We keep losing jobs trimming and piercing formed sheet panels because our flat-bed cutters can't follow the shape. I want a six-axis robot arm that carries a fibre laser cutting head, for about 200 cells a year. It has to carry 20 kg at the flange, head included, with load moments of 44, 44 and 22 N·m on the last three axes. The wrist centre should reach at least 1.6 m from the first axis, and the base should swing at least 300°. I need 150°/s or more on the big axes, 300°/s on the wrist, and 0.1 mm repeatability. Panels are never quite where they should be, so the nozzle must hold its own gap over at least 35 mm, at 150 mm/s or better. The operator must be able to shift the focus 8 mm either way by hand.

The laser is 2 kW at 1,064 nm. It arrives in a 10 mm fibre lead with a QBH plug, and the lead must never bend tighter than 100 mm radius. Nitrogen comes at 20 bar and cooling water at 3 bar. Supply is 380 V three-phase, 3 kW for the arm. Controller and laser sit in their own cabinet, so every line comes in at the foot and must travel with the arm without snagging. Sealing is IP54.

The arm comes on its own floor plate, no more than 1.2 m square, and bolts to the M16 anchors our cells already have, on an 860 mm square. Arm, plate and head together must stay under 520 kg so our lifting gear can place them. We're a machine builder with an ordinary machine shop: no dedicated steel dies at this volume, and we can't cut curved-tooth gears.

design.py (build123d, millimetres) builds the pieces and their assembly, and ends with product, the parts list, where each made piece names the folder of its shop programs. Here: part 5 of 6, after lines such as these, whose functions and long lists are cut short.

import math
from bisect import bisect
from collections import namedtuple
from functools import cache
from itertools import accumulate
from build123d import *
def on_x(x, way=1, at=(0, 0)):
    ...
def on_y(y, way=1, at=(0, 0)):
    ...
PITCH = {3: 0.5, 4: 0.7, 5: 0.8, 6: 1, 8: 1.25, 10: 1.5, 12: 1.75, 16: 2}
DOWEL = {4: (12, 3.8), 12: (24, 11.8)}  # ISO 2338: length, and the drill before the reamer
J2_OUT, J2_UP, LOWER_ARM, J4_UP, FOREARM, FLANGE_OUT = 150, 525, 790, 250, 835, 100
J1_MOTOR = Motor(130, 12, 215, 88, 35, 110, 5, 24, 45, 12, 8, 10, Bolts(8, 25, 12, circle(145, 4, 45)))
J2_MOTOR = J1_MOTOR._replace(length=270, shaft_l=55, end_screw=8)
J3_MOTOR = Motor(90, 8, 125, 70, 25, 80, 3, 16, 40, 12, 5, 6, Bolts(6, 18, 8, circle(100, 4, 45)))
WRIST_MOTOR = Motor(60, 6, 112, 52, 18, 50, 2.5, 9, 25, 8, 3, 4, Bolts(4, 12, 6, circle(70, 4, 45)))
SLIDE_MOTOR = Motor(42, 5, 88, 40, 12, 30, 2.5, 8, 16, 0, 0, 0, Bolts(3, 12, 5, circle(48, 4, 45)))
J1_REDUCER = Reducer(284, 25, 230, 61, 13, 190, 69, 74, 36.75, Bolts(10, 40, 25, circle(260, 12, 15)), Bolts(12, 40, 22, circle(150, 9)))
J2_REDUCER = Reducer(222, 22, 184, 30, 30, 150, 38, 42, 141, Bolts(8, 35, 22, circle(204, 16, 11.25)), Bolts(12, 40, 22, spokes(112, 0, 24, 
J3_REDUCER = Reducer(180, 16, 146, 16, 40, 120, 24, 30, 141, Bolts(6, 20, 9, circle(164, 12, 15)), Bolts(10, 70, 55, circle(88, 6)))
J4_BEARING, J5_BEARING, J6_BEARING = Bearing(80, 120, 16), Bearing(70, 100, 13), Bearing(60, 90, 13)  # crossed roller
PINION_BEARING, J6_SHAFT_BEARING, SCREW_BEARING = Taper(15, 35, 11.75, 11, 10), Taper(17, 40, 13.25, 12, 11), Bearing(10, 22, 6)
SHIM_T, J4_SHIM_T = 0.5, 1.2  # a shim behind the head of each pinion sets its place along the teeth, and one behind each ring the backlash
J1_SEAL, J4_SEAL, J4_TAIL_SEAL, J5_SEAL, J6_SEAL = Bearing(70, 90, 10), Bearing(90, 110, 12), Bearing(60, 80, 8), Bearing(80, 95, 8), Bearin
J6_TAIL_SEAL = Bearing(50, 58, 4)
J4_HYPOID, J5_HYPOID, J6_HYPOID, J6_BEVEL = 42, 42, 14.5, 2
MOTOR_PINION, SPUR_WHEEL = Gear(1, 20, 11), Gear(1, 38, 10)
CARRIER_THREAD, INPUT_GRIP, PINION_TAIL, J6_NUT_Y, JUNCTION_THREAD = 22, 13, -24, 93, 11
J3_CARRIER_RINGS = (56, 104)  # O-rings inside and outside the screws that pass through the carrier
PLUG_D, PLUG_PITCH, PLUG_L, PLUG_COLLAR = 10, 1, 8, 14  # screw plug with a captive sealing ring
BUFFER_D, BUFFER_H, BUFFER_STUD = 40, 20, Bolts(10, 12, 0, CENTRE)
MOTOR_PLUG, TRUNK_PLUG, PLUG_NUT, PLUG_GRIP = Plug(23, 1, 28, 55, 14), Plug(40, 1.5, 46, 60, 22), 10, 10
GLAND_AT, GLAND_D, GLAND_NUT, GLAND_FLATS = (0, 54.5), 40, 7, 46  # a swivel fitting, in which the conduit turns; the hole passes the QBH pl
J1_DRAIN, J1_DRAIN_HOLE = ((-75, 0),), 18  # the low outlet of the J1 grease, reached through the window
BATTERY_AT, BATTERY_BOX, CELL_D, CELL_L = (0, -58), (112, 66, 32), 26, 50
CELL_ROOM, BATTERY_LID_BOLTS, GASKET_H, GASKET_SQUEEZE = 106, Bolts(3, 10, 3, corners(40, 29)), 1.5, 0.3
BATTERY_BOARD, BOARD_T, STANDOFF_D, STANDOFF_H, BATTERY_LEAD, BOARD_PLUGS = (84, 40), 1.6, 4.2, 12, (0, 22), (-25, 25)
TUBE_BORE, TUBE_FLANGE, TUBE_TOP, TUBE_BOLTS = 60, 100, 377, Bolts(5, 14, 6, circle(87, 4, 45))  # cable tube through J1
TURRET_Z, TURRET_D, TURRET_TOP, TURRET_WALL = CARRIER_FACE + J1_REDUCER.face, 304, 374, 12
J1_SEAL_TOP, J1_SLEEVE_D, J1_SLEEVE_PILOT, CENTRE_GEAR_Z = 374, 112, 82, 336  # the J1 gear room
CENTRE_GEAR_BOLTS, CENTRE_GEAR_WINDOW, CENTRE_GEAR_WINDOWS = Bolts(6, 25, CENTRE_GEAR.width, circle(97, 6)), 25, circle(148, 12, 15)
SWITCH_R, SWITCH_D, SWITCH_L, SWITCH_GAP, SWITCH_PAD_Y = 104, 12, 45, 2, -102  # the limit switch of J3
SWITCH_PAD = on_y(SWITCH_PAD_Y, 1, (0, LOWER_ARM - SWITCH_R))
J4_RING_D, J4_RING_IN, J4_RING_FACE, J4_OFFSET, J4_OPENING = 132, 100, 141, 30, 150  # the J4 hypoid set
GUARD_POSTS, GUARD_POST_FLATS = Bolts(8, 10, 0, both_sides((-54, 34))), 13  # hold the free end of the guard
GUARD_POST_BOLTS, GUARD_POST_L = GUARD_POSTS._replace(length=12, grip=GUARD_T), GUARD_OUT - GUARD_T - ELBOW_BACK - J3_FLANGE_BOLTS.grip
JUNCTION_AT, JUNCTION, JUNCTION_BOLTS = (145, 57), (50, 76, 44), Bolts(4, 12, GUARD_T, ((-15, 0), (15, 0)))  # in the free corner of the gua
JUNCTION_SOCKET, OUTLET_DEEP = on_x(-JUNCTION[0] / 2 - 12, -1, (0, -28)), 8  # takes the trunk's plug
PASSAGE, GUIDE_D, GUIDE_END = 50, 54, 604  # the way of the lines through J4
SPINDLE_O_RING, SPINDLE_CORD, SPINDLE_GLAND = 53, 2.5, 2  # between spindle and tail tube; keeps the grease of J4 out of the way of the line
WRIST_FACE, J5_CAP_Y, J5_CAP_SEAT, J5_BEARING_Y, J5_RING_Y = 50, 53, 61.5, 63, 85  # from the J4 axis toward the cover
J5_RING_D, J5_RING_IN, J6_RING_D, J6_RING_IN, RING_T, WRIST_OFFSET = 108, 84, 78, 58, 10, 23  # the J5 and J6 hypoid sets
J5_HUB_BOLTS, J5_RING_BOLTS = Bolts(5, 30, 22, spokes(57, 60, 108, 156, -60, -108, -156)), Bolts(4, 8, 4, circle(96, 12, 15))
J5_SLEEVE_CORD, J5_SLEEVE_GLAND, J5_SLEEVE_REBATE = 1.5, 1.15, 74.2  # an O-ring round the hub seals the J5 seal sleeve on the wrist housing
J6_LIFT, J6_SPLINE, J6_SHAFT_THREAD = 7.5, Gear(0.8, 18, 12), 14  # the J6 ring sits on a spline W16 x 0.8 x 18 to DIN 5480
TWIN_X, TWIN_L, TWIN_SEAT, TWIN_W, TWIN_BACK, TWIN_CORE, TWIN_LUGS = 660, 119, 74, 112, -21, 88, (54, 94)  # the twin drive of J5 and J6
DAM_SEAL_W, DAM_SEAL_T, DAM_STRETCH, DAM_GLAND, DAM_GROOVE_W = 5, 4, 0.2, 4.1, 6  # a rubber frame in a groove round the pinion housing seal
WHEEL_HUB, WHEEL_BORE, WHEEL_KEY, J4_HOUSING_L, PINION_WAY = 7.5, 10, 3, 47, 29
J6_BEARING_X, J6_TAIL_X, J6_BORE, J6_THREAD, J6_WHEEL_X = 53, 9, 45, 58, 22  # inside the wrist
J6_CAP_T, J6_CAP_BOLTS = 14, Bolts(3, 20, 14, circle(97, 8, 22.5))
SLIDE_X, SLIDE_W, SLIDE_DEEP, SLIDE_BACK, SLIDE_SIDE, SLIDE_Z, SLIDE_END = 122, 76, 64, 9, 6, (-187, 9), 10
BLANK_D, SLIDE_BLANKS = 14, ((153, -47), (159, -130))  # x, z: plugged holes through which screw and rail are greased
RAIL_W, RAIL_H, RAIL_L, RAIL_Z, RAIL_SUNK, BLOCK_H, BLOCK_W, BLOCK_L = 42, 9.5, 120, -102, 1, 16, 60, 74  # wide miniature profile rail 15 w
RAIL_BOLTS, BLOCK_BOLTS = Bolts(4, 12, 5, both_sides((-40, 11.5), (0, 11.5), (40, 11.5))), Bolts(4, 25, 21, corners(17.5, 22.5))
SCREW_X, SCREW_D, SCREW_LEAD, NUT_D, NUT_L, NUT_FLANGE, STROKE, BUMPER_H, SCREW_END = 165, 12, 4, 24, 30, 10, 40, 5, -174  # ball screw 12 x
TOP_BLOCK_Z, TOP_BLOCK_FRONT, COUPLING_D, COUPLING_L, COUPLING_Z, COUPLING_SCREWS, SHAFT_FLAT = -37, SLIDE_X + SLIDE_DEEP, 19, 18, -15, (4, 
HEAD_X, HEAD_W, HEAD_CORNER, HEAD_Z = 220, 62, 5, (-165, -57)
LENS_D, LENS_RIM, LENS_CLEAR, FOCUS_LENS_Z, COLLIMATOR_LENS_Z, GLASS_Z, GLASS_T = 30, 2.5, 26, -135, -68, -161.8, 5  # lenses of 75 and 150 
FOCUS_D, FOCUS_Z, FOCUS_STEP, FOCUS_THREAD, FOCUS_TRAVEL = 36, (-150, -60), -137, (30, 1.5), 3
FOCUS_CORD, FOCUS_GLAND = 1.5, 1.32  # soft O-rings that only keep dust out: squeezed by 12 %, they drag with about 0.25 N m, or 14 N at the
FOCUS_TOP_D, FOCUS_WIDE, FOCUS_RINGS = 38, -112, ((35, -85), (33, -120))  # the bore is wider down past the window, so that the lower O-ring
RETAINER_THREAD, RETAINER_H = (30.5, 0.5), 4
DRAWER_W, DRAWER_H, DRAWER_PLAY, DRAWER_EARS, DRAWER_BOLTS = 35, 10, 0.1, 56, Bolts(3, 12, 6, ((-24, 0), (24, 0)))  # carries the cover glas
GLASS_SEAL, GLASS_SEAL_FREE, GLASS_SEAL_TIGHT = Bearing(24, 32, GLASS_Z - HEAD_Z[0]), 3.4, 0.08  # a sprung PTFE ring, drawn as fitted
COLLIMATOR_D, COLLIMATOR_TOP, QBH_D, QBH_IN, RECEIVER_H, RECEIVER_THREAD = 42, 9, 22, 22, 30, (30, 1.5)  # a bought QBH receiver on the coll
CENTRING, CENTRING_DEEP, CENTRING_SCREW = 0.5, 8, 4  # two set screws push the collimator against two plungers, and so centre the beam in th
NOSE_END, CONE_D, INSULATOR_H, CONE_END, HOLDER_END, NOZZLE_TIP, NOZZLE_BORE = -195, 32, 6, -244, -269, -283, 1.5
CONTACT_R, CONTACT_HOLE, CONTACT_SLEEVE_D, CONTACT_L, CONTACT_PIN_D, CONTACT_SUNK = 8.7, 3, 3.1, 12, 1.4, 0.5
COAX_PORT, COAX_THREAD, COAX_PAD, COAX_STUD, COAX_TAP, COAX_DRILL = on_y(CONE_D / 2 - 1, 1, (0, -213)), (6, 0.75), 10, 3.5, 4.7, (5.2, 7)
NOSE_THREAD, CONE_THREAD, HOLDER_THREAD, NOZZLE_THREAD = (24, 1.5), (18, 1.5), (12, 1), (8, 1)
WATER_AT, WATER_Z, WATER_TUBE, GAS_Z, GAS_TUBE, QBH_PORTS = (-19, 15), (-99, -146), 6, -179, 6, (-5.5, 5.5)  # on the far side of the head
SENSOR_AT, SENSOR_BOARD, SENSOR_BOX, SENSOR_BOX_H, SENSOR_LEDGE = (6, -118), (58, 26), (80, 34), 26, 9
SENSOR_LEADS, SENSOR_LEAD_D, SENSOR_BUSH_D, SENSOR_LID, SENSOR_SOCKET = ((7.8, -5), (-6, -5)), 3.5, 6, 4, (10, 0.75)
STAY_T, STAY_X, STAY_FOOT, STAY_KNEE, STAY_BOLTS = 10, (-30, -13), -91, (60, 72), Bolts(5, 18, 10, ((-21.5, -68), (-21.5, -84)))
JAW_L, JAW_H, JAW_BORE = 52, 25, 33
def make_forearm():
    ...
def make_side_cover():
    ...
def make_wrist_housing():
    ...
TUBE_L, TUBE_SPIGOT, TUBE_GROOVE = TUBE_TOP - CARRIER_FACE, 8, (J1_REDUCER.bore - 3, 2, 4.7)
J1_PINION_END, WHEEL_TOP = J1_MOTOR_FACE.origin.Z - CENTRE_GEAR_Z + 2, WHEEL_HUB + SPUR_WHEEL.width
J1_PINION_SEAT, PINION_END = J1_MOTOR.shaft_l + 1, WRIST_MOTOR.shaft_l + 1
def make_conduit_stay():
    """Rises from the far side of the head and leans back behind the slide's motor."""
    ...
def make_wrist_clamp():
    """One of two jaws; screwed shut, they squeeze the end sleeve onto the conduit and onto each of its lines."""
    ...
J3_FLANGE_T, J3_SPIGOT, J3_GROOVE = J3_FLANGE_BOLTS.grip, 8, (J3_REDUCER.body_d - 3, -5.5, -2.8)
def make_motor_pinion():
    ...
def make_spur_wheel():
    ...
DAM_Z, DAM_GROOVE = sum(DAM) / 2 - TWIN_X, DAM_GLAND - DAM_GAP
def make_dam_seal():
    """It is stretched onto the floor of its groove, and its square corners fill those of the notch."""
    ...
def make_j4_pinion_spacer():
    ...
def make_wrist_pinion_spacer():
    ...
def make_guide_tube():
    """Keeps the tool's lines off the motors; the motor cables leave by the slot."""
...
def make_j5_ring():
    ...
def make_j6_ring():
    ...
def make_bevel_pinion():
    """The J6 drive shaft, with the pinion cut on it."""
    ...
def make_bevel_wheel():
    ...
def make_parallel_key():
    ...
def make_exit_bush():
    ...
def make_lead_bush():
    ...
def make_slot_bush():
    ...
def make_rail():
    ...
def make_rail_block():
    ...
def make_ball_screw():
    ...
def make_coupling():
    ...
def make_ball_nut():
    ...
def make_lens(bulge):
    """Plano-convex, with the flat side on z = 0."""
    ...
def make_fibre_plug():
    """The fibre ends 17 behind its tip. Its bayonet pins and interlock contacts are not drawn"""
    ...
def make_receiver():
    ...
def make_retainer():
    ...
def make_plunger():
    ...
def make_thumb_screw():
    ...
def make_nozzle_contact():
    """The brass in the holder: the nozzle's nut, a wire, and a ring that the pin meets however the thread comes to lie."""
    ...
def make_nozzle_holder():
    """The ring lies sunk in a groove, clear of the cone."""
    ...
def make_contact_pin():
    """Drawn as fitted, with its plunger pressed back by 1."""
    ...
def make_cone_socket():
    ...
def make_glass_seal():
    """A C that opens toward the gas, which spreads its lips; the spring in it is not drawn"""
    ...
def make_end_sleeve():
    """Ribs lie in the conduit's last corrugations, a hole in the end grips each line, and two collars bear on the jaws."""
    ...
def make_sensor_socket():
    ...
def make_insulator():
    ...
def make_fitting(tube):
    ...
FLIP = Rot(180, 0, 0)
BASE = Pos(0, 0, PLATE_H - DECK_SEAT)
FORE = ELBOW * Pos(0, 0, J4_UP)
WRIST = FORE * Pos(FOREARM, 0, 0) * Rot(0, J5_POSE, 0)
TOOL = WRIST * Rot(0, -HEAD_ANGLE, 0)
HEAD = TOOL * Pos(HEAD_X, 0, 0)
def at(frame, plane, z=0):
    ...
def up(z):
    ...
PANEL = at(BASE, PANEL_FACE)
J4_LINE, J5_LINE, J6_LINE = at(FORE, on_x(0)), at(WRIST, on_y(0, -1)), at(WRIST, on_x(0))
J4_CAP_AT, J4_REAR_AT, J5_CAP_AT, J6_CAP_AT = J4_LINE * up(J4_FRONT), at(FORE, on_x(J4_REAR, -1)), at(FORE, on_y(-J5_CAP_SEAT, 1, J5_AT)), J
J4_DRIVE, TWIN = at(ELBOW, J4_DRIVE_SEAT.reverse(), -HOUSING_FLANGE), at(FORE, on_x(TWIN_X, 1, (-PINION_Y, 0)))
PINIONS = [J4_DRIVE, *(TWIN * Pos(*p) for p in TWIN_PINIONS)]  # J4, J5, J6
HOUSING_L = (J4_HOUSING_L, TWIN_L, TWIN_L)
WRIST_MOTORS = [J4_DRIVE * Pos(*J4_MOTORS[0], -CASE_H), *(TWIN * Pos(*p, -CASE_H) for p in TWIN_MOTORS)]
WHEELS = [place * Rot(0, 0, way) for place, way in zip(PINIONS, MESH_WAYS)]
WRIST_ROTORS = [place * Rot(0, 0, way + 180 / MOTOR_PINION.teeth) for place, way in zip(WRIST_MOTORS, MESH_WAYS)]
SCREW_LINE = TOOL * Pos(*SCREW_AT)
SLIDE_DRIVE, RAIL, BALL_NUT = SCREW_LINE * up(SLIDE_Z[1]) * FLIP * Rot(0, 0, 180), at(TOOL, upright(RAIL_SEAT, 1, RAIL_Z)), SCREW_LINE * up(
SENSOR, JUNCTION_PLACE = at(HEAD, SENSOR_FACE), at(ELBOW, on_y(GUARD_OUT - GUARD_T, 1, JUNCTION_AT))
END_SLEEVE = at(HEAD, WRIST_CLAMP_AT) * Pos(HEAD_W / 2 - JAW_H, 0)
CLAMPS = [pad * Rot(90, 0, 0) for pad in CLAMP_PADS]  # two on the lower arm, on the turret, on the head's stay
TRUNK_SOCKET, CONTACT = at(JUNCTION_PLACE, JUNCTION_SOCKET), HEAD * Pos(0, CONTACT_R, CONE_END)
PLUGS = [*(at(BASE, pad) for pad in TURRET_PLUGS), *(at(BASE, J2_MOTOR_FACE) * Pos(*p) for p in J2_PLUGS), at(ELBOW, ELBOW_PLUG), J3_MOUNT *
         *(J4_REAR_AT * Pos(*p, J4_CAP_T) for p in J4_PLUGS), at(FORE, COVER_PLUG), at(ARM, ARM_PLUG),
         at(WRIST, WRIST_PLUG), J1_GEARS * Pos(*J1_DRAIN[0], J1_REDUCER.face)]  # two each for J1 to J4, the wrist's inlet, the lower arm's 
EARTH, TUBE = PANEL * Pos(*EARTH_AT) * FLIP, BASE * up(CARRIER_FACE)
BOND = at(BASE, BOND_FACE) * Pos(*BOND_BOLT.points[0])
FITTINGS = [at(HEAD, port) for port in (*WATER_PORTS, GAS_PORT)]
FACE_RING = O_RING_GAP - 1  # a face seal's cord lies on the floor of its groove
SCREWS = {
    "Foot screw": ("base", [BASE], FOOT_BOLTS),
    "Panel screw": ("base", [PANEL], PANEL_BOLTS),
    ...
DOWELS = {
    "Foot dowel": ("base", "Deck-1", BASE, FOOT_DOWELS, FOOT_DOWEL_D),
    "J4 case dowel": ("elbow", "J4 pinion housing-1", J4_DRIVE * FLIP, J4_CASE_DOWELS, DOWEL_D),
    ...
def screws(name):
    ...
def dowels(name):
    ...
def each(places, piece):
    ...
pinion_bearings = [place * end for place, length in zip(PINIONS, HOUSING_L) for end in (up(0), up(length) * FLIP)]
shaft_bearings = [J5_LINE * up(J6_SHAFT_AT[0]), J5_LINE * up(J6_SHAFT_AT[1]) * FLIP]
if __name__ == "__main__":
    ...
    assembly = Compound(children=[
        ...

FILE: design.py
        WHEELS[2] * make_hypoid_pinion(TWIN_L, FOREARM - TWIN_X, J6_RING_D, J6_RING_IN, J6_LIFT),  # J6 hypoid pinion-1
        *each(pinion_bearings, make_cup(PINION_BEARING)),  # Pinion bearing outer ring
        *each(pinion_bearings, make_cone(PINION_BEARING)),  # Pinion bearing inner ring
        PINIONS[0] * up(PINION_BEARING.cone) * make_j4_pinion_spacer(),  # J4 pinion spacer-1
        *each([place * up(PINION_BEARING.cone) for place in PINIONS[1:]], make_wrist_pinion_spacer()),  # Wrist pinion spacer
        *each([place * up(length) for place, length in zip(PINIONS, HOUSING_L)], make_ring(PINION_BEARING.bore, 21, SHIM_T)),  # Pinion shim
        TWIN * up(DAM_Z - DAM_SEAL_T / 2) * make_dam_seal(),  # Dam seal-1
        *each([place * FLIP for place in WHEELS], make_spur_wheel()),  # Spur wheel
        *each([place * up(-WHEEL_TOP - 5) for place in WHEELS], make_thin_nut(WHEEL_BORE, 16, 5)),  # Pinion nut
        *each(WRIST_MOTORS, make_motor_stator(WRIST_MOTOR)),  # Wrist motor stator
        *each(WRIST_ROTORS, make_motor_rotor(WRIST_MOTOR)),  # Wrist motor rotor
        *each(WRIST_MOTORS, make_motor_brake(WRIST_MOTOR)),  # Wrist motor brake
        *each(WRIST_MOTORS, make_motor_encoder(WRIST_MOTOR)),  # Wrist motor encoder
        *each(WRIST_ROTORS, make_motor_pinion()),  # Motor pinion
        *each([place * up(-FACE_RING) for place in WRIST_MOTORS], make_o_ring(WRIST_MOTOR.pilot + 2)),  # Wrist motor O-ring
        *each([place * up(PINION_END) for place in WRIST_MOTORS], make_ring(4.3, 12, 2.5)),  # Motor pinion washer
        FORE * make_forearm(),  # Forearm-1
        FORE * make_side_cover(),  # Side cover-1
        J4_LINE * make_guide_tube(),  # Guide tube-1
        J4_LINE * make_slot_bush(),  # Slot bush-1
        J4_LINE * up(GUIDE_END) * make_exit_bush(),  # Exit bush-1
        J5_LINE * up(J5_BEARING_Y) * make_outer_ring(J5_BEARING),  # J5 bearing outer ring-1
        J5_LINE * up(J5_BEARING_Y) * make_inner_ring(J5_BEARING),  # J5 bearing inner ring-1
        J5_CAP_AT * make_j5_cap(),  # J5 cap-1
        J5_LINE * up(J5_CAP_Y) * make_shaft_seal(J5_SEAL),  # J5 seal-1
        J5_LINE * make_j5_hub(),  # J5 hub-1
        J5_LINE * make_j5_seal_sleeve(),  # J5 seal sleeve-1
        J5_LINE * up(WRIST_FACE + J5_SLEEVE_GLAND / 2) * make_o_ring(J5_BEARING.bore, J5_SLEEVE_CORD),  # J5 sleeve O-ring-1
        J5_LINE * make_j5_ring(),  # J5 hypoid ring-1
        J5_LINE * up(HUB_SEAT_Y) * make_j5_ring_shim(),  # J5 ring shim-1
        *each([J5_LINE * Pos(*p, HUB_FLANGE_Y) * FLIP for p in J5_RING_BOLTS.points], make_countersunk_screw()),  # J5 ring screw
        *each(shaft_bearings, make_cup(J6_SHAFT_BEARING)),  # J6 shaft bearing outer ring
        *each(shaft_bearings, make_cone(J6_SHAFT_BEARING)),  # J6 shaft bearing inner ring
        shaft_bearings[0] * up(J6_SHAFT_BEARING.cone) * make_j6_shaft_spacer(),  # J6 shaft spacer-1
        shaft_bearings[0] * up(-SHIM_T) * make_ring(J6_SHAFT_BEARING.bore, 24, SHIM_T),  # J6 shaft shim-1
        J5_LINE * make_bevel_pinion(),  # J6 bevel pinion shaft-1
        J5_LINE * make_j6_ring(),  # J6 hypoid ring-1
        J5_LINE * up(J6_SHAFT_END) * make_ring(16, 22, SHIM_T),  # J6 ring shim-1
        J5_LINE * up(J6_NUT_Y) * make_thin_nut(J6_SHAFT_THREAD, 22, 7),  # J6 shaft nut-1
        WRIST * make_wrist_housing(),  # Wrist housing-1
        J6_LINE * up(J6_BEARING_X) * make_outer_ring(J6_BEARING),  # J6 bearing outer ring-1
        J6_LINE * up(J6_BEARING_X) * make_inner_ring(J6_BEARING),  # J6 bearing inner ring-1
        J6_CAP_AT * make_j6_cap(),  # J6 cap-1
        J6_CAP_AT * up(J6_CAP_T) * FLIP * make_shaft_seal(J6_SEAL),  # J6 seal-1
        J6_LINE * make_tool_flange(),  # Tool flange-1
        J6_LINE * up(J6_TAIL_X) * make_shaft_seal(J6_TAIL_SEAL),  # J6 tail seal-1
        *each([at(J6_LINE, floor) for floor in J6_KEY_FLOORS], make_parallel_key()),  # J6 key
        J6_LINE * make_bevel_wheel(),  # J6 bevel wheel-1
        J6_LINE * make_j6_locknut(),  # J6 locknut-1
        TOOL * make_head_bracket(),  # Head bracket-1
        TOOL * make_slide_body(),  # Slide body-1
        RAIL * make_rail(),  # Rail-1
        RAIL * make_rail_block(),  # Rail block-1
        TOOL * make_screw_bearing_block(),  # Screw bearing block-1
        *each([SCREW_LINE * up(z) for z in SCREW_BEARINGS_AT], make_outer_ring(SCREW_BEARING)),  # Screw bearing outer ring
        *each([SCREW_LINE * up(z) for z in SCREW_BEARINGS_AT], make_inner_ring(SCREW_BEARING)),  # Screw bearing inner ring
        SCREW_LINE * make_ball_screw(),  # Ball screw-1
        BALL_NUT * make_ball_nut(),  # Ball nut-1
        SCREW_LINE * up(SCREW_BEARINGS_AT[1] + SCREW_BEARING.width) * make_thin_nut(SCREW_BEARING.bore, 16, 5),  # Ball screw locknut-1
        SCREW_LINE * up(COUPLING_Z) * make_coupling(),  # Coupling-1
        *each([at(SCREW_LINE, on_x(SHAFT_FLAT + 6, 1, (0, COUPLING_Z + z))) for z in COUPLING_SCREWS], make_set_screw(3, 6)),  # Coupling set screw
        SLIDE_DRIVE * make_motor_stator(SLIDE_MOTOR),  # Slide motor stator-1
        SLIDE_DRIVE * Rot(0, 0, 180) * make_motor_rotor(SLIDE_MOTOR),  # Slide motor rotor-1
        SLIDE_DRIVE * make_motor_brake(SLIDE_MOTOR),  # Slide motor brake-1
        SLIDE_DRIVE * make_motor_encoder(SLIDE_MOTOR),  # Slide motor encoder-1
        *each([SCREW_LINE * Pos(0, 20, TOP_BLOCK_Z - BUMPER_H), SCREW_LINE * Pos(0, 14, SLIDE_Z[0] + SLIDE_END)], make_ring(0, 10, BUMPER_H)),  # Slide bumper
        TOOL * make_carriage(),  # Carriage-1
        *each([at(TOOL, face, -SLIDE_SIDE) for face in (*SLIDE_BLANK_FACES, COUPLING_WINDOW)], make_ring(0, BLANK_D + 0.6, SLIDE_SIDE)),  # Blanking plug
        at(TOOL, upright(SHIELD_X)) * make_spatter_shield(),  # Spatter shield-1
        HEAD * make_head_body(),  # Head body-1
        HEAD * make_focus_cell(),  # Focus cell-1
        HEAD * up(FOCUS_RINGS[0][1]) * make_o_ring(FOCUS_RINGS[0][0], FOCUS_CORD),  # Upper focus O-ring-1
        HEAD * up(FOCUS_RINGS[1][1]) * make_o_ring(FOCUS_RINGS[1][0], FOCUS_CORD),  # Lower focus O-ring-1
        HEAD * up(RETAINER_Z) * make_retainer(),  # Lens retainer-1
        HEAD * make_glass_drawer(),  # Glass drawer-1
        *each([at(HEAD, DRAWER_FACE) * Pos(*p, DRAWER_BOLTS.grip) for p in DRAWER_BOLTS.points], make_thumb_screw()),  # Drawer screw
        HEAD * up(FOCUS_LENS_Z) * make_lens(1.3),  # Focus lens-1
        HEAD * make_lens_spacer(),  # Lens spacer-1
        HEAD * up(COLLIMATOR_LENS_Z + LENS_RIM) * FLIP * make_lens(2.6),  # Collimating lens-1
        HEAD * up(GLASS_Z) * make_ring(0, LENS_D, GLASS_T),  # Cover glass-1
        HEAD * up(RETAINER_Z - O_RING_GAP / 2) * make_o_ring(LENS_CLEAR),  # Optic O-ring-1
        HEAD * up(HEAD_Z[0]) * make_glass_seal(),  # Glass seal-1
        HEAD * make_collimator(),  # Collimator-1
        HEAD * up(COLLIMATOR_TOP) * make_fibre_plug(),  # Fibre plug-1
        HEAD * up(COLLIMATOR_TOP) * make_receiver(),  # QBH receiver-1
        *each([at(HEAD, face, 8 - CENTRING_WALL) for face in CENTRING_FACES[:2]], make_set_screw(CENTRING_SCREW, 8)),  # Centring screw
        *each([at(HEAD, face, -CENTRING_WALL) for face in CENTRING_FACES[2:]], make_plunger()),  # Centring plunger
        at(HEAD, WATER_WAYS[0][0], -0.5) * make_set_screw(6, 6),  # Water plug-1
        HEAD * make_nose(),  # Nose-1
        HEAD * up(NOSE_END) * make_insulator(),  # Insulator-1
        HEAD * make_sensor_cone(),  # Sensor cone-1
        HEAD * make_nozzle_holder(),  # Nozzle holder-1
        HEAD * make_nozzle_contact(),  # Nozzle contact-1
        CONTACT * make_contact_pin(),  # Contact pin-1
        CONTACT * make_ring(CONTACT_PIN_D, CONTACT_SLEEVE_D, CONTACT_L),  # Contact sleeve-1
        at(HEAD, COAX_PORT) * make_cone_socket(),  # Cone socket-1
        HEAD * make_nozzle(),  # Nozzle-1
        *each(FITTINGS[:2], make_fitting(WATER_TUBE)),  # Water fitting
        FITTINGS[2] * make_fitting(GAS_TUBE),  # Gas fitting-1
        SENSOR * make_sensor_box(),  # Sensor box-1
        SENSOR * Pos(*SENSOR_LEADS[0], SENSOR_BOX_H) * make_sensor_socket(),  # Sensor socket-1
        SENSOR * Pos(*SENSOR_LEADS[1], SENSOR_BOX_H) * make_lead_bush(),  # Lead bush-1
        SENSOR * up(SENSOR_LEDGE) * FLIP * make_sensor_board(),  # Sensor board-1
        at(HEAD, on_y(HEAD_W / 2 + STAY_T, -1)) * make_conduit_stay(),  # Conduit stay-1
        *each([CLAMPS[3], CLAMPS[3] * Pos(0, 2 * JAW_H) * Rot(0, 0, 180)], make_wrist_clamp()),  # Wrist clamp
        END_SLEEVE * make_end_sleeve(),  # End sleeve-1
        *screws("Foot screw"),  # Foot screw
        *screws("Panel screw"),  # Panel screw
        *screws("Socket screw"),  # Socket screw
        *screws("Earth screw"),  # Earth screw
        *screws("Battery box screw"),  # Battery box screw
        *screws("Battery lid screw"),  # Battery lid screw
        *screws("Battery board screw"),  # Battery board screw
        *screws("Bond screw"),  # Bond screw
        *screws("J1 carrier screw"),  # J1 carrier screw
        *screws("Cable tube screw"),  # Cable tube screw
        *screws("J1 case screw"),  # J1 case screw
        *screws("Centre gear screw"),  # Centre gear screw
        *screws("J1 pinion screw, thread lock"),  # J1 pinion screw, thread lock
        *screws("J1 motor screw"),  # J1 motor screw
        *screws("J2 motor screw"),  # J2 motor screw
        *screws("J2 case screw"),  # J2 case screw
        *screws("J2 gear screw"),  # J2 gear screw
        *screws("J2 carrier screw"),  # J2 carrier screw
        *screws("Clamp screw"),  # Clamp screw
        *screws("Turret clamp screw"),  # Turret clamp screw
        *screws("Wrist clamp screw"),  # Wrist clamp screw
        *screws("Stay screw"),  # Stay screw
        *screws("Trunk clip screw"),  # Trunk clip screw
        *screws("J3 carrier screw"),  # J3 carrier screw
        *screws("J3 case screw"),  # J3 case screw
        *screws("J3 flange screw"),  # J3 flange screw
        *screws("J3 motor screw"),  # J3 motor screw
        *screws("J3 gear screw"),  # J3 gear screw
        *screws("Guard screw"),  # Guard screw
        *screws("Guard post screw"),  # Guard post screw
        *screws("Junction screw"),  # Junction screw
        *screws("J4 cap screw"),  # J4 cap screw
        *screws("J4 rear cap screw"),  # J4 rear cap screw
        *screws("J4 drive screw"),  # J4 drive screw
        *screws("J4 gear case screw"),  # J4 gear case screw
        *screws("J4 motor screw"),  # J4 motor screw
        *screws("Spindle screw"),  # Spindle screw
        *screws("J4 ring screw"),  # J4 ring screw
        *screws("J5 cap screw"),  # J5 cap screw
        *screws("Wrist drive screw"),  # Wrist drive screw
        *screws("Wrist gear case screw"),  # Wrist gear case screw
        *screws("Wrist motor screw"),  # Wrist motor screw
        *screws("Cover screw"),  # Cover screw
        *screws("J5 hub screw"),  # J5 hub screw
        *screws("J6 cap screw"),  # J6 cap screw
        *screws("Bracket screw"),  # Bracket screw
        *screws("Slide screw"),  # Slide screw
        *screws("Rail screw"),  # Rail screw
        *screws("Bearing block screw"),  # Bearing block screw
        *screws("Slide motor screw"),  # Slide motor screw
        *screws("Carriage screw"),  # Carriage screw
        *screws("Ball nut screw"),  # Ball nut screw
        *screws("Head screw"),  # Head screw
        *screws("Collimator screw"),  # Collimator screw
        *screws("Nose screw"),  # Nose screw
        *screws("Sensor board screw"),  # Sensor board screw
        *screws("Sensor box screw"),  # Sensor box screw
        *screws("J4 pinion screw"),  # J4 pinion screw
        *screws("J5 pinion screw"),  # J5 pinion screw
        *screws("J6 pinion screw"),  # J6 pinion screw
        *dowels("J4 case dowel"),  # J4 case dowel
        *dowels("Wrist case dowel"),  # Wrist case dowel
        *dowels("Wrist drive dowel"),  # Wrist drive dowel
        *dowels("J5 hub dowel"),  # J5 hub dowel
        *dowels("Flange dowel"),  # Flange dowel
        *dowels("Bearing block dowel"),  # Bearing block dowel
        *dowels("Head dowel"),  # Head dowel
        *dowels("Nose dowel"),  # Nose dowel
        *dowels("Slide dowel"),  # Slide dowel
        *dowels("Foot dowel"),  # Foot dowel
    ])

    def world(frame, *p):
        return [round(v, 3) for v in (frame * Pos(*p)).position]

    def way(frame, *p):
        """A direction of the frame; its z axis if none is given."""
        return [round(v, 6) for v in ((frame * Pos(*(p or (0, 0, 1)))).position - frame.position).normalized()]

    def copies(name, count):
        return [f"{name}-{k + 1}" for k in range(count)]

    def fasteners(name):
        return copies(name, len(SCREWS[name][1]) * len(SCREWS[name][2].points) if name in SCREWS else len(DOWELS[name][3]))

    def single(*names):
        return [name if name.split("-")[-1].isdigit() else f"{name}-1" for name in names]

    def made(name, material, finish, *threads):
        return {name: {"folder": name.lower().replace(" ", "_"), "material": material, "finish": finish, **({"threads": list(threads)} if threads else {})}}

    def bought(name, sold_as, material, finish, grams, *threads):
        return {name: {"bought": sold_as, "material": material, "finish": finish, "grams": grams, **({"threads": list(threads)} if threads else {})}}

    def thread(male, d, pitch, z0, z1, x=0, y=0):
        return {"male": male, "d": d, "pitch": pitch, "from": [x, y, z0], "to": [x, y, z1]}

    def tapped(bolts, z0, z1):
        return [thread(False, bolts.size, PITCH[bolts.size], z0, z1, round(x, 3), round(y, 3)) for x, y in bolts.points]

    def socket_thread(mouth, plug):
        return {"male": True, "d": plug.thread, "pitch": plug.pitch, "from": list(mouth.origin), "to": list(mouth.offset(-PLUG_NUT - 2).origin)}

    def round_plug(name, plug, rating, grams):
        return bought(name, f"round plug M{plug.thread} x {plug.pitch} with cable clamp, power and signal contacts, {rating}, 630 V, keyed", "zinc", "black", grams, thread(False, plug.thread, plug.pitch, -PLUG_NUT, 0))

    def servo(name, motor, sold_as, grams, cap="#d0142c plastic"):
        end = [thread(False, motor.end_screw, PITCH[motor.end_screw], motor.shaft_l, motor.shaft_l - 2.6 * motor.end_screw)] if motor.key else []
        socket = [socket_thread(motor_socket(motor), MOTOR_PLUG)] if socket_d(motor) == MOTOR_PLUG.thread else []
        return {**bought(f"{name} stator", sold_as, "steel", BLACK, round(0.58 * grams)), **bought(f"{name} rotor", sold_as, "steel", STEEL, round(0.24 * grams), *end),
                **bought(f"{name} brake", sold_as, "steel", BLACK, round(0.15 * grams), *socket), **bought(f"{name} encoder", sold_as, "PBT-GF30", cap, round(0.03 * grams))}

    def rings(name, sold_as, grams, outer=0.57):
        return {**bought(f"{name} outer ring", sold_as, "bearing steel", "ground steel", round(outer * grams)), **bought(f"{name} inner ring", sold_as, "bearing steel", "ground steel", round((1 - outer) * grams))}

    def lip_seal(name, seal, grams):
        return bought(name, f"rotary shaft seal {seal.bore} x {seal.d} x {seal.width}, type AS with dust lip, nbr", "rubber", "black rubber", grams)

    def lock_nut(name, size, height, grams):
        return bought(name, f"all-metal self-locking thin lock nut M{size} x 1", "steel", "zinc steel", grams, thread(False, size, 1, 0, height))

    def put(names, frame=None, *direction, travel=40):
        names = single(names) if isinstance(names, str) else single(*names)
        return {"put": names, "from": way(frame, *direction), "travel": travel} if frame else {"put": names}

    def fit(group, frame=None, *direction, travel=100):
        return {"put": [f"@{group}"], "from": way(frame, *direction), "travel": travel} if frame else {"put": [f"@{group}"]}

    def steer(name, frame, *moves):
        """Several straight moves, from its place outward."""
        return {"put": [name], "path": [[Vector(move).length * v for v in way(frame, *move)] for move in moves]}

    def tighten(name):
        return {"put": fasteners(name), "from": way(SCREWS[name][1][0]), "travel": SCREWS[name][2].length + 10}

    def pin(name):
        return {"put": fasteners(name), "from": way(DOWELS[name][2]), "travel": DOWEL[DOWELS[name][4]][0]}

    def group(name, *steps):
        return {"group": name, "steps": list(steps)}

    def motor(name, k=1):
        return [f"{name} {part}-{k}" for part in ("stator", "rotor", "brake", "encoder")]

    def casing(name, k=1):
        return [f"{name} {part}-{k}" for part in ("stator", "brake", "encoder")]

    def bearing(name, k=1):
        return [f"{name} outer ring-{k}", f"{name} inner ring-{k}"]

    def wrist_motor_steps(k):
        place = WRIST_MOTORS[k - 1]
        return group(f"J{k + 3} motor", put(motor("Wrist motor", k)), put(f"Wrist motor O-ring-{k}", place), put(f"Motor pinion-{k}", place), put(f"Motor pinion washer-{k}", place), tighten(f"J{k + 3} pinion screw"))

    def pinion_steps(k):
        place = PINIONS[k - 1]
        return [put(bearing("Pinion bearing", 2 * k - 1), place, *BACK), put(SPACERS[k - 1], place, travel=120), put(bearing("Pinion bearing", 2 * k), place), put(f"Pinion shim-{k}", place),
                put(f"J{k + 3} hypoid pinion", place, travel=160),
                put(f"Spur wheel-{k}", place, *BACK), put(f"Pinion nut-{k}", place, *BACK)]

    def hinge(name, on, moves, frame, span=None, pose=0):
        return {"name": name, "type": "hinge", "on": on, "moves": moves, "at": world(frame, 0, 0, 0), "axis": way(frame), **({"range": [v - pose for v in span]} if span else {})}

    def couple(follows, drive, ratio, first, second, unit=False):
        return {"follows": follows, "drive": drive, "ratio": ratio, "between": single(first, second), **({"unit": True} if unit else {})}

    def drive(joint, name, k, rated, peak, speed, **more):
        return {"joint": joint, "by": motor(name, k)[:2], "rated": rated, "peak": peak, "speed": speed, "brake": True, **more}

    YELLOW, BLACK, ORANGE, STEEL, DARK, SILVER = "#e8c11c paint", "black paint", "#dc4118 paint", "bright steel", "blackened steel", "aluminium"
    ANODISED = "black anodised"
    ALLOY, CAST_ALLOY, GEAR_STEEL, SHAFT_STEEL, PLATE_STEEL = "aluminium 6061-T6", "aluminium A356", "case-hardening steel 16MnCr5", "alloy steel 42CrMo4", "mild steel S235"
    BACK, UP, DOWN = (0, 0, -1), (0, 0, 1), (0, 0, -1)
    SPUR, GREASE = SPUR_WHEEL.teeth / MOTOR_PINION.teeth, copies("Grease plug", len(PLUGS))
    SPACERS, FOCUS_SEALS = ["J4 pinion spacer-1", *copies("Wrist pinion spacer", 2)], ("Upper focus O-ring", "Lower focus O-ring")
    J1_UNIT = f"hollow cycloidal reducer with main bearings, {J1_REDUCER.ratio} to 1, 1176 N m, moment 3920 N m"
    J2_UNIT = f"cycloidal reducer with main bearings, {J2_REDUCER.ratio} to 1, 1225 N m, moment 3430 N m"
    J3_UNIT = f"cycloidal reducer with main bearings, {J3_REDUCER.ratio} to 1, 412 N m, moment 1660 N m"
    J4_SET, J5_SET, J6_SET = (f"hypoid reducer set, lapped ring {d} and pinion, {ratio} to 1" for d, ratio in ((J4_RING_D, J4_HYPOID), (J5_RING_D, J5_HYPOID), (J6_RING_D, J6_HYPOID)))
    BEVEL_SET = f"spiral bevel reducer set, lapped wheel and pinion shaft, {J6_BEVEL} to 1"
    SCREW_SET, RAIL_SET, BOX_SET = "ball screw and nut 12 x 4, thread 137 long, 8.8 kN", "profile rail and carriage miniature 15 wide, long block, 120 long, 8.93 kN, 122 N m", "sealed battery box IP54 for 4 C cells"
    QBH_SET = "QBH connector of the 2 kW delivery fibre: water-cooled plug, and bayonet receiver with interlock contacts"
    HOLDER_SET, PIN_SET = "ceramic nozzle holder M12 x 1 with brass insert M8 x 1 and contact ring", "sprung contact pin 1.4, stroke 2, 1.5 N, in a PTFE sleeve 3.1 x 12"
    SOCKET_SET = "round flange socket, shell size 28, power and signal contacts, 25 A, 630 V, keyed, with saddle clamp"
    switch_thread = {"male": False, "d": SWITCH_D, "pitch": 1, "from": list(SWITCH_PAD.origin), "to": list(SWITCH_PAD.offset(-SWITCH_D).origin)}
    PINION_THREAD, FITTING_STUD = thread(True, WHEEL_BORE, 1, PINION_TAIL, 1 - WHEEL_TOP), thread(True, FITTING_THREAD.size, 1, 0, -FITTING_THREAD.length)

    pieces = {
        **made("Deck", PLATE_STEEL, BLACK), **made("Rim bar", PLATE_STEEL, ORANGE), **made("Rib", PLATE_STEEL, BLACK), **made("Anchor post", PLATE_STEEL, BLACK),
        **made("Anchor plug", "acetal (POM)", "black plastic"), **made("Base", "cast iron", BLACK), **made("Connector plate", PLATE_STEEL, BLACK),
        **made("Battery board", "FR4", "green"), **made("Stop post", "steel C45", DARK), **made("Cable tube", "steel C45", DARK),
        **made("Centre gear", GEAR_STEEL, STEEL), **made("J1 pinion", GEAR_STEEL, STEEL), **made("Turret", "cast iron", YELLOW),
        **made("Lower arm", "ductile iron", YELLOW, switch_thread), **made("Conduit clamp", "acetal (POM)", "#e8c11c plastic"),
        **made("Turret clamp", "acetal (POM)", "black plastic"), **made("Wrist clamp", ALLOY, ANODISED), **made("Conduit stay", ALLOY, ANODISED),
        **made("Elbow", CAST_ALLOY, YELLOW), **made("J3 motor flange", ALLOY, YELLOW), **made("Motor guard", "steel DC01", YELLOW),
        **made("J4 cap", ALLOY, YELLOW), **made("J4 rear cap", ALLOY, YELLOW), **made("J4 spindle", SHAFT_STEEL, DARK), **made("J4 tail tube", "steel C45", DARK),
        **made("J4 pinion housing", ALLOY, SILVER), **made("J4 gear case", ALLOY, SILVER), **made("Wrist pinion housing", ALLOY, SILVER), **made("Wrist gear case", ALLOY, SILVER),
        **made("Spur wheel", GEAR_STEEL, STEEL), **made("Motor pinion", GEAR_STEEL, STEEL),
        **made("J4 pinion spacer", "steel C45", STEEL), **made("Wrist pinion spacer", "steel C45", STEEL), **made("J6 shaft spacer", "steel C45", STEEL),
        **made("Forearm", CAST_ALLOY, YELLOW), **made("Side cover", CAST_ALLOY, YELLOW), **made("Guide tube", ALLOY, SILVER),
        **made("Dam seal", "rubber NBR", "black rubber"), **made("J5 ring shim", "steel DC01", STEEL),
        **made("J5 cap", ALLOY, YELLOW), **made("J5 hub", SHAFT_STEEL, STEEL), **made("J5 seal sleeve", SHAFT_STEEL, DARK), **made("Wrist housing", CAST_ALLOY, YELLOW),
        **made("J6 cap", "steel C45", DARK), **made("Tool flange", SHAFT_STEEL, DARK, thread(True, J6_THREAD, J6_THREAD_PITCH, J6_NUT_X - 0.5, J6_RELIEF[1])),
        **made("J6 locknut", "steel C45", DARK, thread(False, J6_THREAD, J6_THREAD_PITCH, J6_NUT_X, J6_WHEEL_X)),
        **made("Head bracket", ALLOY, ANODISED), **made("Slide body", ALLOY, SILVER), **made("Screw bearing block", ALLOY, SILVER), **made("Carriage", ALLOY, ANODISED),
        **made("Spatter shield", "steel DC01", DARK), **made("Head body", ALLOY, ANODISED, thread(False, *FOCUS_THREAD, DRAWER_TOP, FOCUS_FLOOR)),
        **made("Focus cell", ALLOY, ANODISED, thread(True, *FOCUS_THREAD, FOCUS_Z[0], FOCUS_RELIEF[1])), **made("Glass drawer", ALLOY, ANODISED),
        **made("Lens spacer", ALLOY, ANODISED), **made("Collimator", ALLOY, SILVER), **made("Nose", ALLOY, ANODISED),
        **made("Sensor cone", "steel C45", DARK), **made("Nozzle", "copper", "copper", thread(True, *NOZZLE_THREAD, HOLDER_END + NOZZLE_STUD, NOZZLE_RELIEF[2])),
        **made("Sensor box", ALLOY, ANODISED), **made("Sensor board", "FR4", "green"),
        **servo("J1 motor", J1_MOTOR, "AC servo motor 2.5 kW, 8 N m, 4500 rpm, 400 V, with shaft seal, brake 8 N m and absolute encoder", 10200),
        **servo("J2 motor", J2_MOTOR, "AC servo motor 2.7 kW, 12 N m, 4500 rpm, 400 V, with shaft seal, brake 12 N m and absolute encoder", 14000),

        **servo("J3 motor", J3_MOTOR, "AC servo motor 1 kW, 4 N m, 5000 rpm, 400 V, with shaft seal, brake 4 N m and absolute encoder", 4800),
        **servo("Wrist motor", WRIST_MOTOR, "AC servo motor 400 W, 1.27 N m, 6000 rpm, 400 V, with shaft seal, brake 1.3 N m and absolute encoder", 1600),
        **servo("Slide motor", SLIDE_MOTOR, "AC servo motor 100 W, 0.32 N m, 3000 rpm, 48 V, with brake 0.32 N m and absolute encoder", 650, "black plastic"),
        **bought("J1 reducer case", J1_UNIT, "steel", DARK, 8500), **bought("J1 reducer input", J1_UNIT, "steel", STEEL, 1900, *tapped(CENTRE_GEAR_BOLTS, TURRET_Z - CENTRE_GEAR_Z, TURRET_Z - CENTRE_GEAR_Z + 14)),
        **bought("J1 reducer carrier", J1_UNIT, "steel", DARK, 11000, *tapped(J1_REDUCER.carrier_bolts, J1_REDUCER.face, J1_REDUCER.face - CARRIER_THREAD), *tapped(TUBE_BOLTS, J1_REDUCER.face, J1_REDUCER.face - 12),
                 thread(False, PLUG_D, PLUG_PITCH, J1_REDUCER.face, J1_REDUCER.face - 12, *J1_DRAIN[0])),
        **bought("J2 reducer case", J2_UNIT, "steel", DARK, 5600), **bought("J2 reducer input gear", J2_UNIT, "steel", STEEL, 480),
        **bought("J2 reducer carrier", J2_UNIT, "steel", DARK, 8300, *tapped(J2_REDUCER.carrier_bolts, J2_REDUCER.face, J2_REDUCER.face - CARRIER_THREAD)),
        **bought("J3 reducer case", J3_UNIT, "steel", DARK, 3200), **bought("J3 reducer carrier", J3_UNIT, "steel", DARK, 4600), **bought("J3 reducer input gear", J3_UNIT, "steel", STEEL, 370),
        **bought("J4 hypoid ring", J4_SET, "steel", STEEL, 940), **bought("J4 hypoid pinion", J4_SET, "steel", STEEL, 125, PINION_THREAD),
        **bought("J5 hypoid ring", J5_SET, "steel", STEEL, 275, *tapped(J5_RING_BOLTS, J5_RING_Y, J5_RING_Y + 5.5)), **bought("J5 hypoid pinion", J5_SET, "steel", STEEL, 215, PINION_THREAD),
        **bought("J6 hypoid ring", J6_SET, "steel", STEEL, 320), **bought("J6 hypoid pinion", J6_SET, "steel", STEEL, 225, PINION_THREAD),
        **bought("J6 bevel pinion shaft", BEVEL_SET, "steel", STEEL, 200, thread(True, J6_SHAFT_THREAD, 1, J6_NUT_Y + 8.5, J6_NUT_Y - 1.5)), **bought("J6 bevel wheel", BEVEL_SET, "steel", STEEL, 380),
        **rings("J4 bearing", "crossed roller bearing 80 x 120 x 16, split outer ring, 42.1 kN", 700), **rings("J5 bearing", "crossed roller bearing 70 x 100 x 13, split outer ring, 27.7 kN", 350),
        **rings("J6 bearing", "crossed roller bearing 60 x 90 x 13, split outer ring, 24.3 kN", 300), **rings("Pinion bearing", "taper roller bearing 30202, 15 x 35 x 11.75, 15.1 kN", 50, 0.33),
        **rings("J6 shaft bearing", "taper roller bearing 30203, 17 x 40 x 13.25, 19 kN", 75, 0.33), **rings("Screw bearing", "angular contact ball bearing 71900, 10 x 22 x 6, 1.5 kN", 10),
        **lip_seal("J1 seal", J1_SEAL, 55), **lip_seal("J4 seal", J4_SEAL, 80), **lip_seal("J4 tail seal", J4_TAIL_SEAL, 40), **lip_seal("J5 seal", J5_SEAL, 40), **lip_seal("J6 seal", J6_SEAL, 55),
        **lip_seal("J6 tail seal", J6_TAIL_SEAL, 5),
        **{name: {"bought": f"O-ring {d} x {FOCUS_CORD}, NBR 50 Shore A, PTFE-coated", "material": "rubber NBR", "finish": "black rubber", "grams": 0.25} for name, (d, _) in zip(FOCUS_SEALS, FOCUS_RINGS)},
        **bought("Pinion shim", "shim ring DIN 988 15 x 21 x 0.5", "steel", STEEL, 0.7), **bought("J6 shaft shim", "shim ring DIN 988 17 x 24 x 0.5", "steel", STEEL, 0.9),
        **bought("J4 ring shim", "shim ring DIN 988 80 x 100 x 1.2", "steel", STEEL, 27), **bought("J6 ring shim", "shim ring DIN 988 16 x 22 x 0.5", "steel", STEEL, 0.7),
        **bought("Slot bush", "split rubber sealing insert 100 x 26 for two cables, NBR", "rubber", "black rubber", 8),
        **{name: {"bought": f"ORING {d:g}x2"} for name, d in (("J1 O-ring", J1_REDUCER.body_d + 2), ("J2 O-ring", J2_REDUCER.body_d + 2), ("J3 O-ring", J3_REDUCER.body_d + 2), ("Motor O-ring", J1_MOTOR.pilot + 2),
                                                              ("J3 motor O-ring", J3_MOTOR.pilot + 2), ("J3 flange O-ring", J3_GROOVE[0]), ("Wrist motor O-ring", WRIST_MOTOR.pilot + 2), ("Optic O-ring", LENS_CLEAR),
                                                              ("Tube O-ring", TUBE_GROOVE[0]), *zip(("J3 inner O-ring", "J3 outer O-ring"), J3_CARRIER_RINGS))},
        "J4 spindle O-ring": {"bought": f"ORING {SPINDLE_O_RING}x{SPINDLE_CORD}"}, "J5 sleeve O-ring": {"bought": f"ORING {J5_BEARING.bore}x{J5_SLEEVE_CORD}"},
        **bought("Trunk socket", f"{SOCKET_SET} for one cable", "aluminium", "nickel", 140), **bought("Motor socket", f"{SOCKET_SET} for two cables", "aluminium", "nickel", 140),
        **round_plug("Motor plug", MOTOR_PLUG, "30 A", 110), **round_plug("Trunk plug", TRUNK_PLUG, "16 A", 290),
        **bought("End sleeve", "split end sleeve for corrugated conduit NW 23, ribbed, with strain relief for five lines, NBR", "rubber", "black rubber", 13),
        **bought("Conduit gland", "split swivel fitting M40 x 1.5 for corrugated conduit NW 23", "PA6", "black plastic", 58, thread(True, GLAND_D, 1.5, 0, -12)),
        **bought("Gland nut", "gland lock nut M40 x 1.5", "PA6", "black plastic", 5, thread(False, GLAND_D, 1.5, 0, GLAND_NUT)),
        **bought("Earth lug", "crimp ring terminal M6, angled, 4 to 6 mm2", "copper", "tin", 3), "Earth nut": {"bought": "ISO4032 M6"},
        **bought("Toothed washer", "serrated lock washer DIN 6798 A 6.4", "spring steel", "zinc steel", 0.35),
        **bought("Trunk clip", "rubber-lined P-clip DIN 3016 for 22, 12 wide", "steel", "zinc steel", 10), "Trunk clip nut": {"bought": "ISO4032 M5"},
        **bought("J3 limit switch", "inductive proximity switch M12 x 1, range 4 on all metals, normally closed, 24 V, with lead", "brass", "nickel", 28, thread(True, SWITCH_D, 1, 0, -SWITCH_L)),
        **bought("Switch nut", "thin nut M12 x 1 of the proximity switch", "brass", "nickel", 4.5, thread(False, SWITCH_D, 1, 0, 4)),
        **bought("Tube bush", "split rubber sealing insert for a bore of 75 and four cables, EPDM", "rubber", "black rubber", 48),
        **bought("Harness grommet", "split rubber cable grommet 44 x 22 for a wall of 7, EPDM", "rubber", "black rubber", 21),
        **bought("Guard post", f"hexagon spacer M8 x {GUARD_POST_L}, male and female, 13 across flats", "steel", "zinc steel", 194,
                 thread(True, 8, PITCH[8], 0, -GUARD_POSTS.length), thread(False, 8, PITCH[8], GUARD_POST_L, GUARD_POST_L - 14)),
        **bought("Battery box", BOX_SET, "ABS", "black plastic", 70, *tapped(BATTERY_LID_BOLTS, BATTERY_BOX[2] - 3, BATTERY_BOX[2] - 12)), **bought("Battery lid", "lid of the battery box", "ABS", "black plastic", 22),
        **bought("Battery gasket", "gasket of the battery box, EPDM", "rubber", "black rubber", 0.8),
        **bought("Cell", "alkaline cell LR14, size C, 1.5 V, 7 Ah", "steel", "nickel", 66), "Standoff": {"bought": f"STANDOFF M3x{STANDOFF_H}"},
        **bought("Stop sleeve", "polyurethane rubber sleeve 22 x 28 x 22, 90 Shore A", "rubber", "black rubber", 6),
        **bought("J2 buffer", "polyurethane rubber buffer 40 x 20, 90 Shore A, with one stud M10", "rubber", "black rubber", 50, thread(True, BUFFER_STUD.size, PITCH[BUFFER_STUD.size], 0, -BUFFER_STUD.length)),
        **bought("Grease plug", "screw plug M10x1 with captive NBR sealing ring, steel, hexagon socket 5", PLATE_STEEL, DARK, 7.3, thread(True, PLUG_D, PLUG_PITCH, 0, -PLUG_L)),
        **bought("J1 pinion washer", "hardened shaft end washer 10.5 x 30 x 6", "steel", DARK, 29), **bought("Motor pinion washer", "hardened shaft end washer 4.3 x 12 x 2.5", "steel", DARK, 1.9),
        **lock_nut("Pinion nut", 10, 5, 6), **lock_nut("Ball screw locknut", 10, 5, 6), **lock_nut("J6 shaft nut", J6_SHAFT_THREAD, 7, 15), "J5 ring screw": {"bought": "ISO10642 M4x8"},
        "Centring screw": {"bought": f"ISO4026 M{CENTRING_SCREW}x8"}, "Water plug": {"bought": "ISO4026 M6x6", "material": "stainless steel 316"}, **bought("J6 key", "parallel key DIN 6885 A 5 x 5 x 25", "steel C45", STEEL, 4.7),
        **bought("Centring plunger", "spring plunger M4 x 9 with a pin nose, slotted, steel, 15 N", "steel", DARK, 0.7, thread(True, CENTRING_SCREW, PITCH[CENTRING_SCREW], 0.8, 9.8)),
        **bought("Drawer screw", "knurled thumb screw DIN 653 M3 x 12", "steel", DARK, 2.9, thread(True, DRAWER_BOLTS.size, PITCH[DRAWER_BOLTS.size], 0, -DRAWER_BOLTS.length)),
        **bought("Lens retainer", "threaded retaining ring M30.5 x 0.5 for 30 mm optics", "aluminium", ANODISED, 2.6, thread(True, *RETAINER_THREAD, 0, RETAINER_H)),
        **bought("Blanking plug", "flush blanking plug 14, rubber", "rubber", "black rubber", 1.1),
        **bought("Sensor socket", "panel plug M8, four pins, keyed, thread M10 x 0.75, with wires", "brass", "nickel", 7, thread(True, *SENSOR_SOCKET, 0, -6)),
        **bought("Junction block", "motor distribution block with a keyed socket M40 and four moulded-in leads, 16 A, 630 V", "PA6", "black plastic", 230, *tapped(JUNCTION_BOLTS, 0, -JUNCTION_THREAD),
                 socket_thread(JUNCTION_SOCKET, TRUNK_PLUG)),
        **bought("Exit bush", "rubber edge bush 54 x 60", "rubber", "black rubber", 18), **bought("Lead bush", "rubber cable grommet 3.5 x 6", "rubber", "black rubber", 0.3),
        **bought("Rail", RAIL_SET, "bearing steel", "ground steel", 345), **bought("Rail block", RAIL_SET, "bearing steel", "ground steel", 215, *tapped(BLOCK_BOLTS, BLOCK_H, BLOCK_H - 4.5)),
        **bought("Ball screw", SCREW_SET, "bearing steel", STEEL, 135, thread(True, SCREW_D, SCREW_LEAD, SCREW_END, TOP_BLOCK_Z), thread(True, SCREW_BEARING.bore, 1, COUPLING_Z - 0.5, SCREW_BEARINGS_AT[1] + 5)),
        **bought("Ball nut", SCREW_SET, "bearing steel", "grey steel", 137, thread(False, SCREW_D, SCREW_LEAD, -NUT_L, NUT_FLANGE)),
        **bought("Coupling", "beam coupling 19 x 18 for set screws, bores 8 and 8, 1 N m", "aluminium", SILVER, 12,
                 *[{"male": False, "d": 3, "pitch": PITCH[3], "from": [COUPLING_D / 2, 0, z], "to": [SLIDE_MOTOR.shaft / 2, 0, z]} for z in COUPLING_SCREWS]),
        "Coupling set screw": {"bought": "ISO4026 M3x6"}, **bought("Slide bumper", "self-adhesive rubber bumper 10 x 5", "rubber", "black rubber", 0.5),
        **bought("Focus lens", "fused silica lens 30 mm, f 150 mm, coated for 1064 nm", "glass", "clear glass", 4.6), **bought("Collimating lens", "fused silica lens 30 mm, f 75 mm, coated for 1064 nm", "glass", "clear glass", 5.4),
        **bought("Cover glass", "fused silica window 30 x 5, coated for 1064 nm", "glass", "clear glass", 7.8), **bought("Fibre plug", QBH_SET, "stainless steel 304", "#c8452a paint", 120),
        **bought("QBH receiver", QBH_SET, "stainless steel 304", STEEL, 220, thread(True, *RECEIVER_THREAD, -RECEIVER_H, -RECEIVER_H - RECEIVER_STUD)),
        **bought("Nozzle holder", HOLDER_SET, "ceramic", "black", 20, thread(True, *HOLDER_THREAD, CONE_END, CONE_END + NOZZLE_STUD)),
        **bought("Nozzle contact", HOLDER_SET, "brass", "brass", 2.8, thread(False, *NOZZLE_THREAD, HOLDER_END, HOLDER_END + CONE_TAP)),
        **bought("Contact pin", PIN_SET, "brass", "gold", 0.2), **bought("Contact sleeve", PIN_SET, "PTFE", "white plastic", 0.15),
        **bought("Cone socket", "coaxial socket SMB, screw-in M6 x 0.75", "brass", "nickel", 2.2, thread(True, *COAX_THREAD, 0, -COAX_STUD)),
        **bought("Glass seal", f"spring-energised PTFE face seal {GLASS_SEAL.bore} x {GLASS_SEAL.d} x {GLASS_SEAL_FREE} for a cover glass, 30 bar", "PTFE", "white plastic", 2),
        **bought("Insulator", "ceramic insulating ring M24 x 1.5, M18 x 1.5", "ceramic", "black", 20, thread(True, *NOSE_THREAD, 9, 0), thread(False, *CONE_THREAD, -INSULATOR_H, 7)),
        **bought("Water fitting", f"push-in fitting M6 with captive seal, {WATER_TUBE} mm tube, straight, 25 bar", "brass", "nickel", 11, FITTING_STUD),
        **bought("Gas fitting", f"push-in fitting M6 with captive seal, {GAS_TUBE} mm tube, straight, 25 bar", "brass", "nickel", 10, FITTING_STUD),
        **{name: {"bought": f"ISO4762 M{bolts.size}x{bolts.length}", "finish": DARK} for name, (_, _, bolts) in SCREWS.items()},
        **{name: {"bought": f"ISO2338 {d}x{DOWEL[d][0]}"} for name, (*_, d) in DOWELS.items()},
    }

    bodies = {
        "base": single("Deck", "Base", "J1 reducer carrier", "Cable tube", GREASE[11]),
        "turret": single("Turret", "J1 reducer case", "J1 O-ring", "J1 seal", "Tube bush", "Turret clamp", *GREASE[:4], "J2 reducer case", "J2 O-ring", *copies("J2 buffer", 2), *copies("Motor O-ring", 2),
                         *casing("J1 motor"), *casing("J2 motor"), *copies("Motor plug", 2)),
        "centre gear": single("J1 reducer input", "Centre gear"),
        "J1 rotor": single("J1 motor rotor", "J1 pinion", "J1 pinion washer"),
        "J2 rotor": single("J2 motor rotor", "J2 reducer input gear"),
        "lower arm": single("Lower arm", "J2 reducer carrier", "J3 reducer carrier", "J3 inner O-ring", "J3 outer O-ring", "Harness grommet", "J3 limit switch", "Switch nut", GREASE[9], *copies("Conduit clamp", 2)),
        "elbow": single("Elbow", "J3 reducer case", "J3 O-ring", "J3 motor flange", "J3 flange O-ring", "J3 motor O-ring", "Motor guard", "Junction block", *GREASE[4:8], *copies("Guard post", 2), "J4 bearing outer ring", "J4 cap", "J4 seal",
                        "J4 rear cap", "J4 tail seal", "J4 pinion housing", "J4 gear case", *copies("Pinion bearing outer ring", 2), *casing("J3 motor"), *casing("Wrist motor", 1),
                        "Wrist motor O-ring-1", "Trunk clip", "Trunk clip nut", "Trunk plug", "Motor plug-3"),
        "J3 rotor": single("J3 motor rotor", "J3 reducer input gear"),
        "forearm": single("Forearm", "Side cover", "Guide tube", "Exit bush", GREASE[8], "J4 spindle", "J4 spindle O-ring", "J4 tail tube", "J4 hypoid ring", "J4 ring shim", "J4 bearing inner ring", "Wrist pinion housing", "Wrist gear case",
                          "J5 bearing outer ring", "J5 cap", "J5 seal", *copies("Pinion bearing outer ring", 6)[2:], *casing("Wrist motor", 2), *casing("Wrist motor", 3),
                          *copies("Wrist motor O-ring", 3)[1:], "Dam seal", "Slot bush"),
        **{f"J{k + 3} rotor": [f"Wrist motor rotor-{k}", f"Motor pinion-{k}", f"Motor pinion washer-{k}"] for k in (1, 2, 3)},
        **{f"J{k + 3} pinion": [f"J{k + 3} hypoid pinion-1", f"Spur wheel-{k}", f"Pinion nut-{k}", f"Pinion shim-{k}", SPACERS[k - 1], *copies("Pinion bearing inner ring", 2 * k)[-2:]] for k in (1, 2, 3)},
        "wrist": single("Wrist housing", "J5 hub", "J5 seal sleeve", "J5 sleeve O-ring", "J5 hypoid ring", "J5 ring shim", "J5 bearing inner ring", "J6 bearing outer ring", "J6 cap", "J6 seal", "J6 tail seal", GREASE[10],
                        *copies("J5 ring screw", len(J5_RING_BOLTS.points)), *copies("J6 shaft bearing outer ring", 2)),
        "J6 shaft": single("J6 bevel pinion shaft", "J6 hypoid ring", "J6 ring shim", "J6 shaft nut", "J6 shaft spacer", "J6 shaft shim", *copies("J6 shaft bearing inner ring", 2)),
        "flange": single("Tool flange", "J6 bearing inner ring", *copies("J6 key", 2), "J6 bevel wheel", "J6 locknut", "Head bracket", "Slide body", "Rail", "Screw bearing block",
                         *copies("Screw bearing outer ring", 2), *copies("Slide bumper", 2), *casing("Slide motor"), *copies("Blanking plug", 3)),
        "slide rotor": single("Slide motor rotor", "Coupling", "Ball screw", "Ball screw locknut", *copies("Screw bearing inner ring", 2), *copies("Coupling set screw", 2)),
        "head": single("Carriage", "Rail block", "Ball nut", "Spatter shield", "Head body", "Glass drawer", "Cover glass", "Glass seal", *copies("Drawer screw", 2), "Collimator", "QBH receiver", "Fibre plug",
                       *copies("Centring screw", 2), *copies("Centring plunger", 2), "Water plug", "Nose", "Insulator", "Sensor cone", "Nozzle holder", "Nozzle", "Sensor box", "Sensor board",
                       *copies("Water fitting", 2), "Gas fitting", "Lead bush", "Sensor socket", "Nozzle contact", "Contact pin", "Contact sleeve", "Cone socket",
                       "Conduit stay", *copies("Wrist clamp", 2), "End sleeve"),
        "focus cell": single("Focus cell", "Focus lens", "Lens spacer", "Collimating lens", "Optic O-ring-1", "Lens retainer", *FOCUS_SEALS),
    }
    for name, (body_name, *_) in (SCREWS | DOWELS).items():
        bodies[body_name] += fasteners(name)

    # Every screw and the J6 locknut go in with thread locker, and the water plug with thread sealant; neither is drawn or listed
    # Flange sealant closes the caps, the gear cases, the face and nose of the J4 pinion housing, the sensor box, the connector plate, the foot and the side cover; it is not drawn
    # The caps of J4, J5 and J6 bear on their bearings; their screws are drawn up crosswise, to 5.5, 2.5 and 1.2 N m.
    # The spacers of the taper roller bearings are faced to the measured bearings, and the shims are chosen in steps of 0.02 for the meshes; all are drawn at their nominal sizes
    # The nuts of the pinions and of the J6 shaft are drawn up hard on the spacers; that of the ball screw sets the preload of its bearings.
    joins = [
        *[[name, "Deck-1", "weld"] for name in (*copies("Rib", 4), *copies("Rim bar", 4), *copies("Anchor post", 4))],  # MIG fillets
        *[[f"Rim bar-{k + 1}", f"Rim bar-{(k + 1) % 4 + 1}", "weld"] for k in range(4)],
        *[[plug, post, "press"] for plug, post in zip(copies("Anchor plug", 4), copies("Anchor post", 4))],
        *[[name, "Connector plate-1", "press"] for name in copies("Standoff", 4)],
        *[[name, DOWELS[pins][1], "press"] for pins in DOWELS for name in fasteners(pins)],
        *[[f"Pinion bearing outer ring-{k + 1}", "J4 pinion housing-1" if k < 2 else "Wrist pinion housing-1", "press"] for k in range(6)],
        *[[name, "J5 hub-1", "press"] for name in copies("J6 shaft bearing outer ring", 2)],
        *[[name, "Screw bearing block-1", "press"] for name in copies("Screw bearing outer ring", 2)],
        *[[*single(seal, seat), "press"] for seal, seat in (("J1 seal", "Turret"), ("J4 seal", "J4 cap"), ("J4 tail seal", "J4 rear cap"), ("J5 seal", "J5 cap"), ("J6 seal", "J6 cap"),
                                                          ("J6 tail seal", "Wrist housing"))],
        *[[*single(*pair), "press"] for pair in (("Lead bush", "Sensor box"), ("Tube bush", "Turret"), ("Slot bush", "Guide tube"), ("Stop post", "Base"), ("Glass seal", "Glass drawer"),
                                                 ("Contact sleeve", "Sensor cone"), ("Dam seal", "Wrist pinion housing"))],
        *[[plug, seat, "press"] for plug, seat in zip(copies("Blanking plug", 3), ("Slide body-1", "Slide body-1", "Screw bearing block-1"))],
        ["End sleeve-1", "Wrist clamp-1", "clamp"],
        *[[*single(*pair), "glue"] for pair in (("Stop sleeve", "Stop post"), ("Guide tube", "Forearm"), ("Exit bush", "Guide tube"), ("Slide bumper-1", "Screw bearing block"), ("Slide bumper-2", "Slide body"))],
    ]

    # The lines are pulled in last, with the connector plate off; the split bush and grommet go round them then, and are listed earlier
    order = [
        group("plate", put("Deck"), put(["Rib-1", "Rib-3"], BASE, *DOWN), put(["Rib-2", "Rib-4"], BASE, *DOWN, travel=60), put(copies("Anchor post", 4), BASE, *DOWN),
              *[put(f"Rim bar-{k + 1}", Rot(0, 0, 90 * k), 0, -1, 0) for k in range(4)]),
        fit("plate"), put(copies("Anchor plug", 4), BASE), pin("Foot dowel"),
        group("panel", put("Connector plate"), put(copies("Standoff", 4), PANEL), put("Battery board", PANEL, *BACK), tighten("Battery board screw"), put(["Trunk socket", "Motor socket"], PANEL, travel=60), tighten("Socket screw"),
              put("Conduit gland", PANEL), put("Gland nut", PANEL, *BACK),
              put("Toothed washer-1", EARTH), put("Earth lug-1", EARTH), put("Earth lug-2", EARTH), tighten("Earth screw"), put("Toothed washer-2", PANEL), put("Earth nut-1", PANEL), put("Earth nut-2", PANEL),
              put("Battery gasket-2", PANEL), put("Battery box", PANEL), tighten("Battery box screw"), put(copies("Cell", 4), PANEL), put("Battery gasket", PANEL), put("Battery lid", PANEL), tighten("Battery lid screw")),
        group("base", put("Base"), put("Stop post", BASE), put("Stop sleeve", BASE), put("Toothed washer-3", BOND), put("Earth lug-3", BOND), tighten("Bond screw")),
        group("turret", put("Turret"), put("J1 seal", BASE, *DOWN, travel=80)),
        group("tube", put("Cable tube"), {"put": ["Tube O-ring-1"], "in_place": "opened"}),
        group("waist", put(["J1 reducer case", "J1 reducer carrier", "J1 reducer input"]), put("Centre gear", BASE), tighten("Centre gear screw"), put("J1 O-ring", BASE, travel=60), fit("turret", BASE),
              tighten("J1 case screw"), fit("tube", BASE, *DOWN, travel=180), tighten("Cable tube screw"), put(GREASE[11], PLUGS[11]), fit("base", BASE, *DOWN), tighten("J1 carrier screw")),
        fit("waist", BASE), tighten("Foot screw"), fit("panel", PANEL), tighten("Panel screw"),
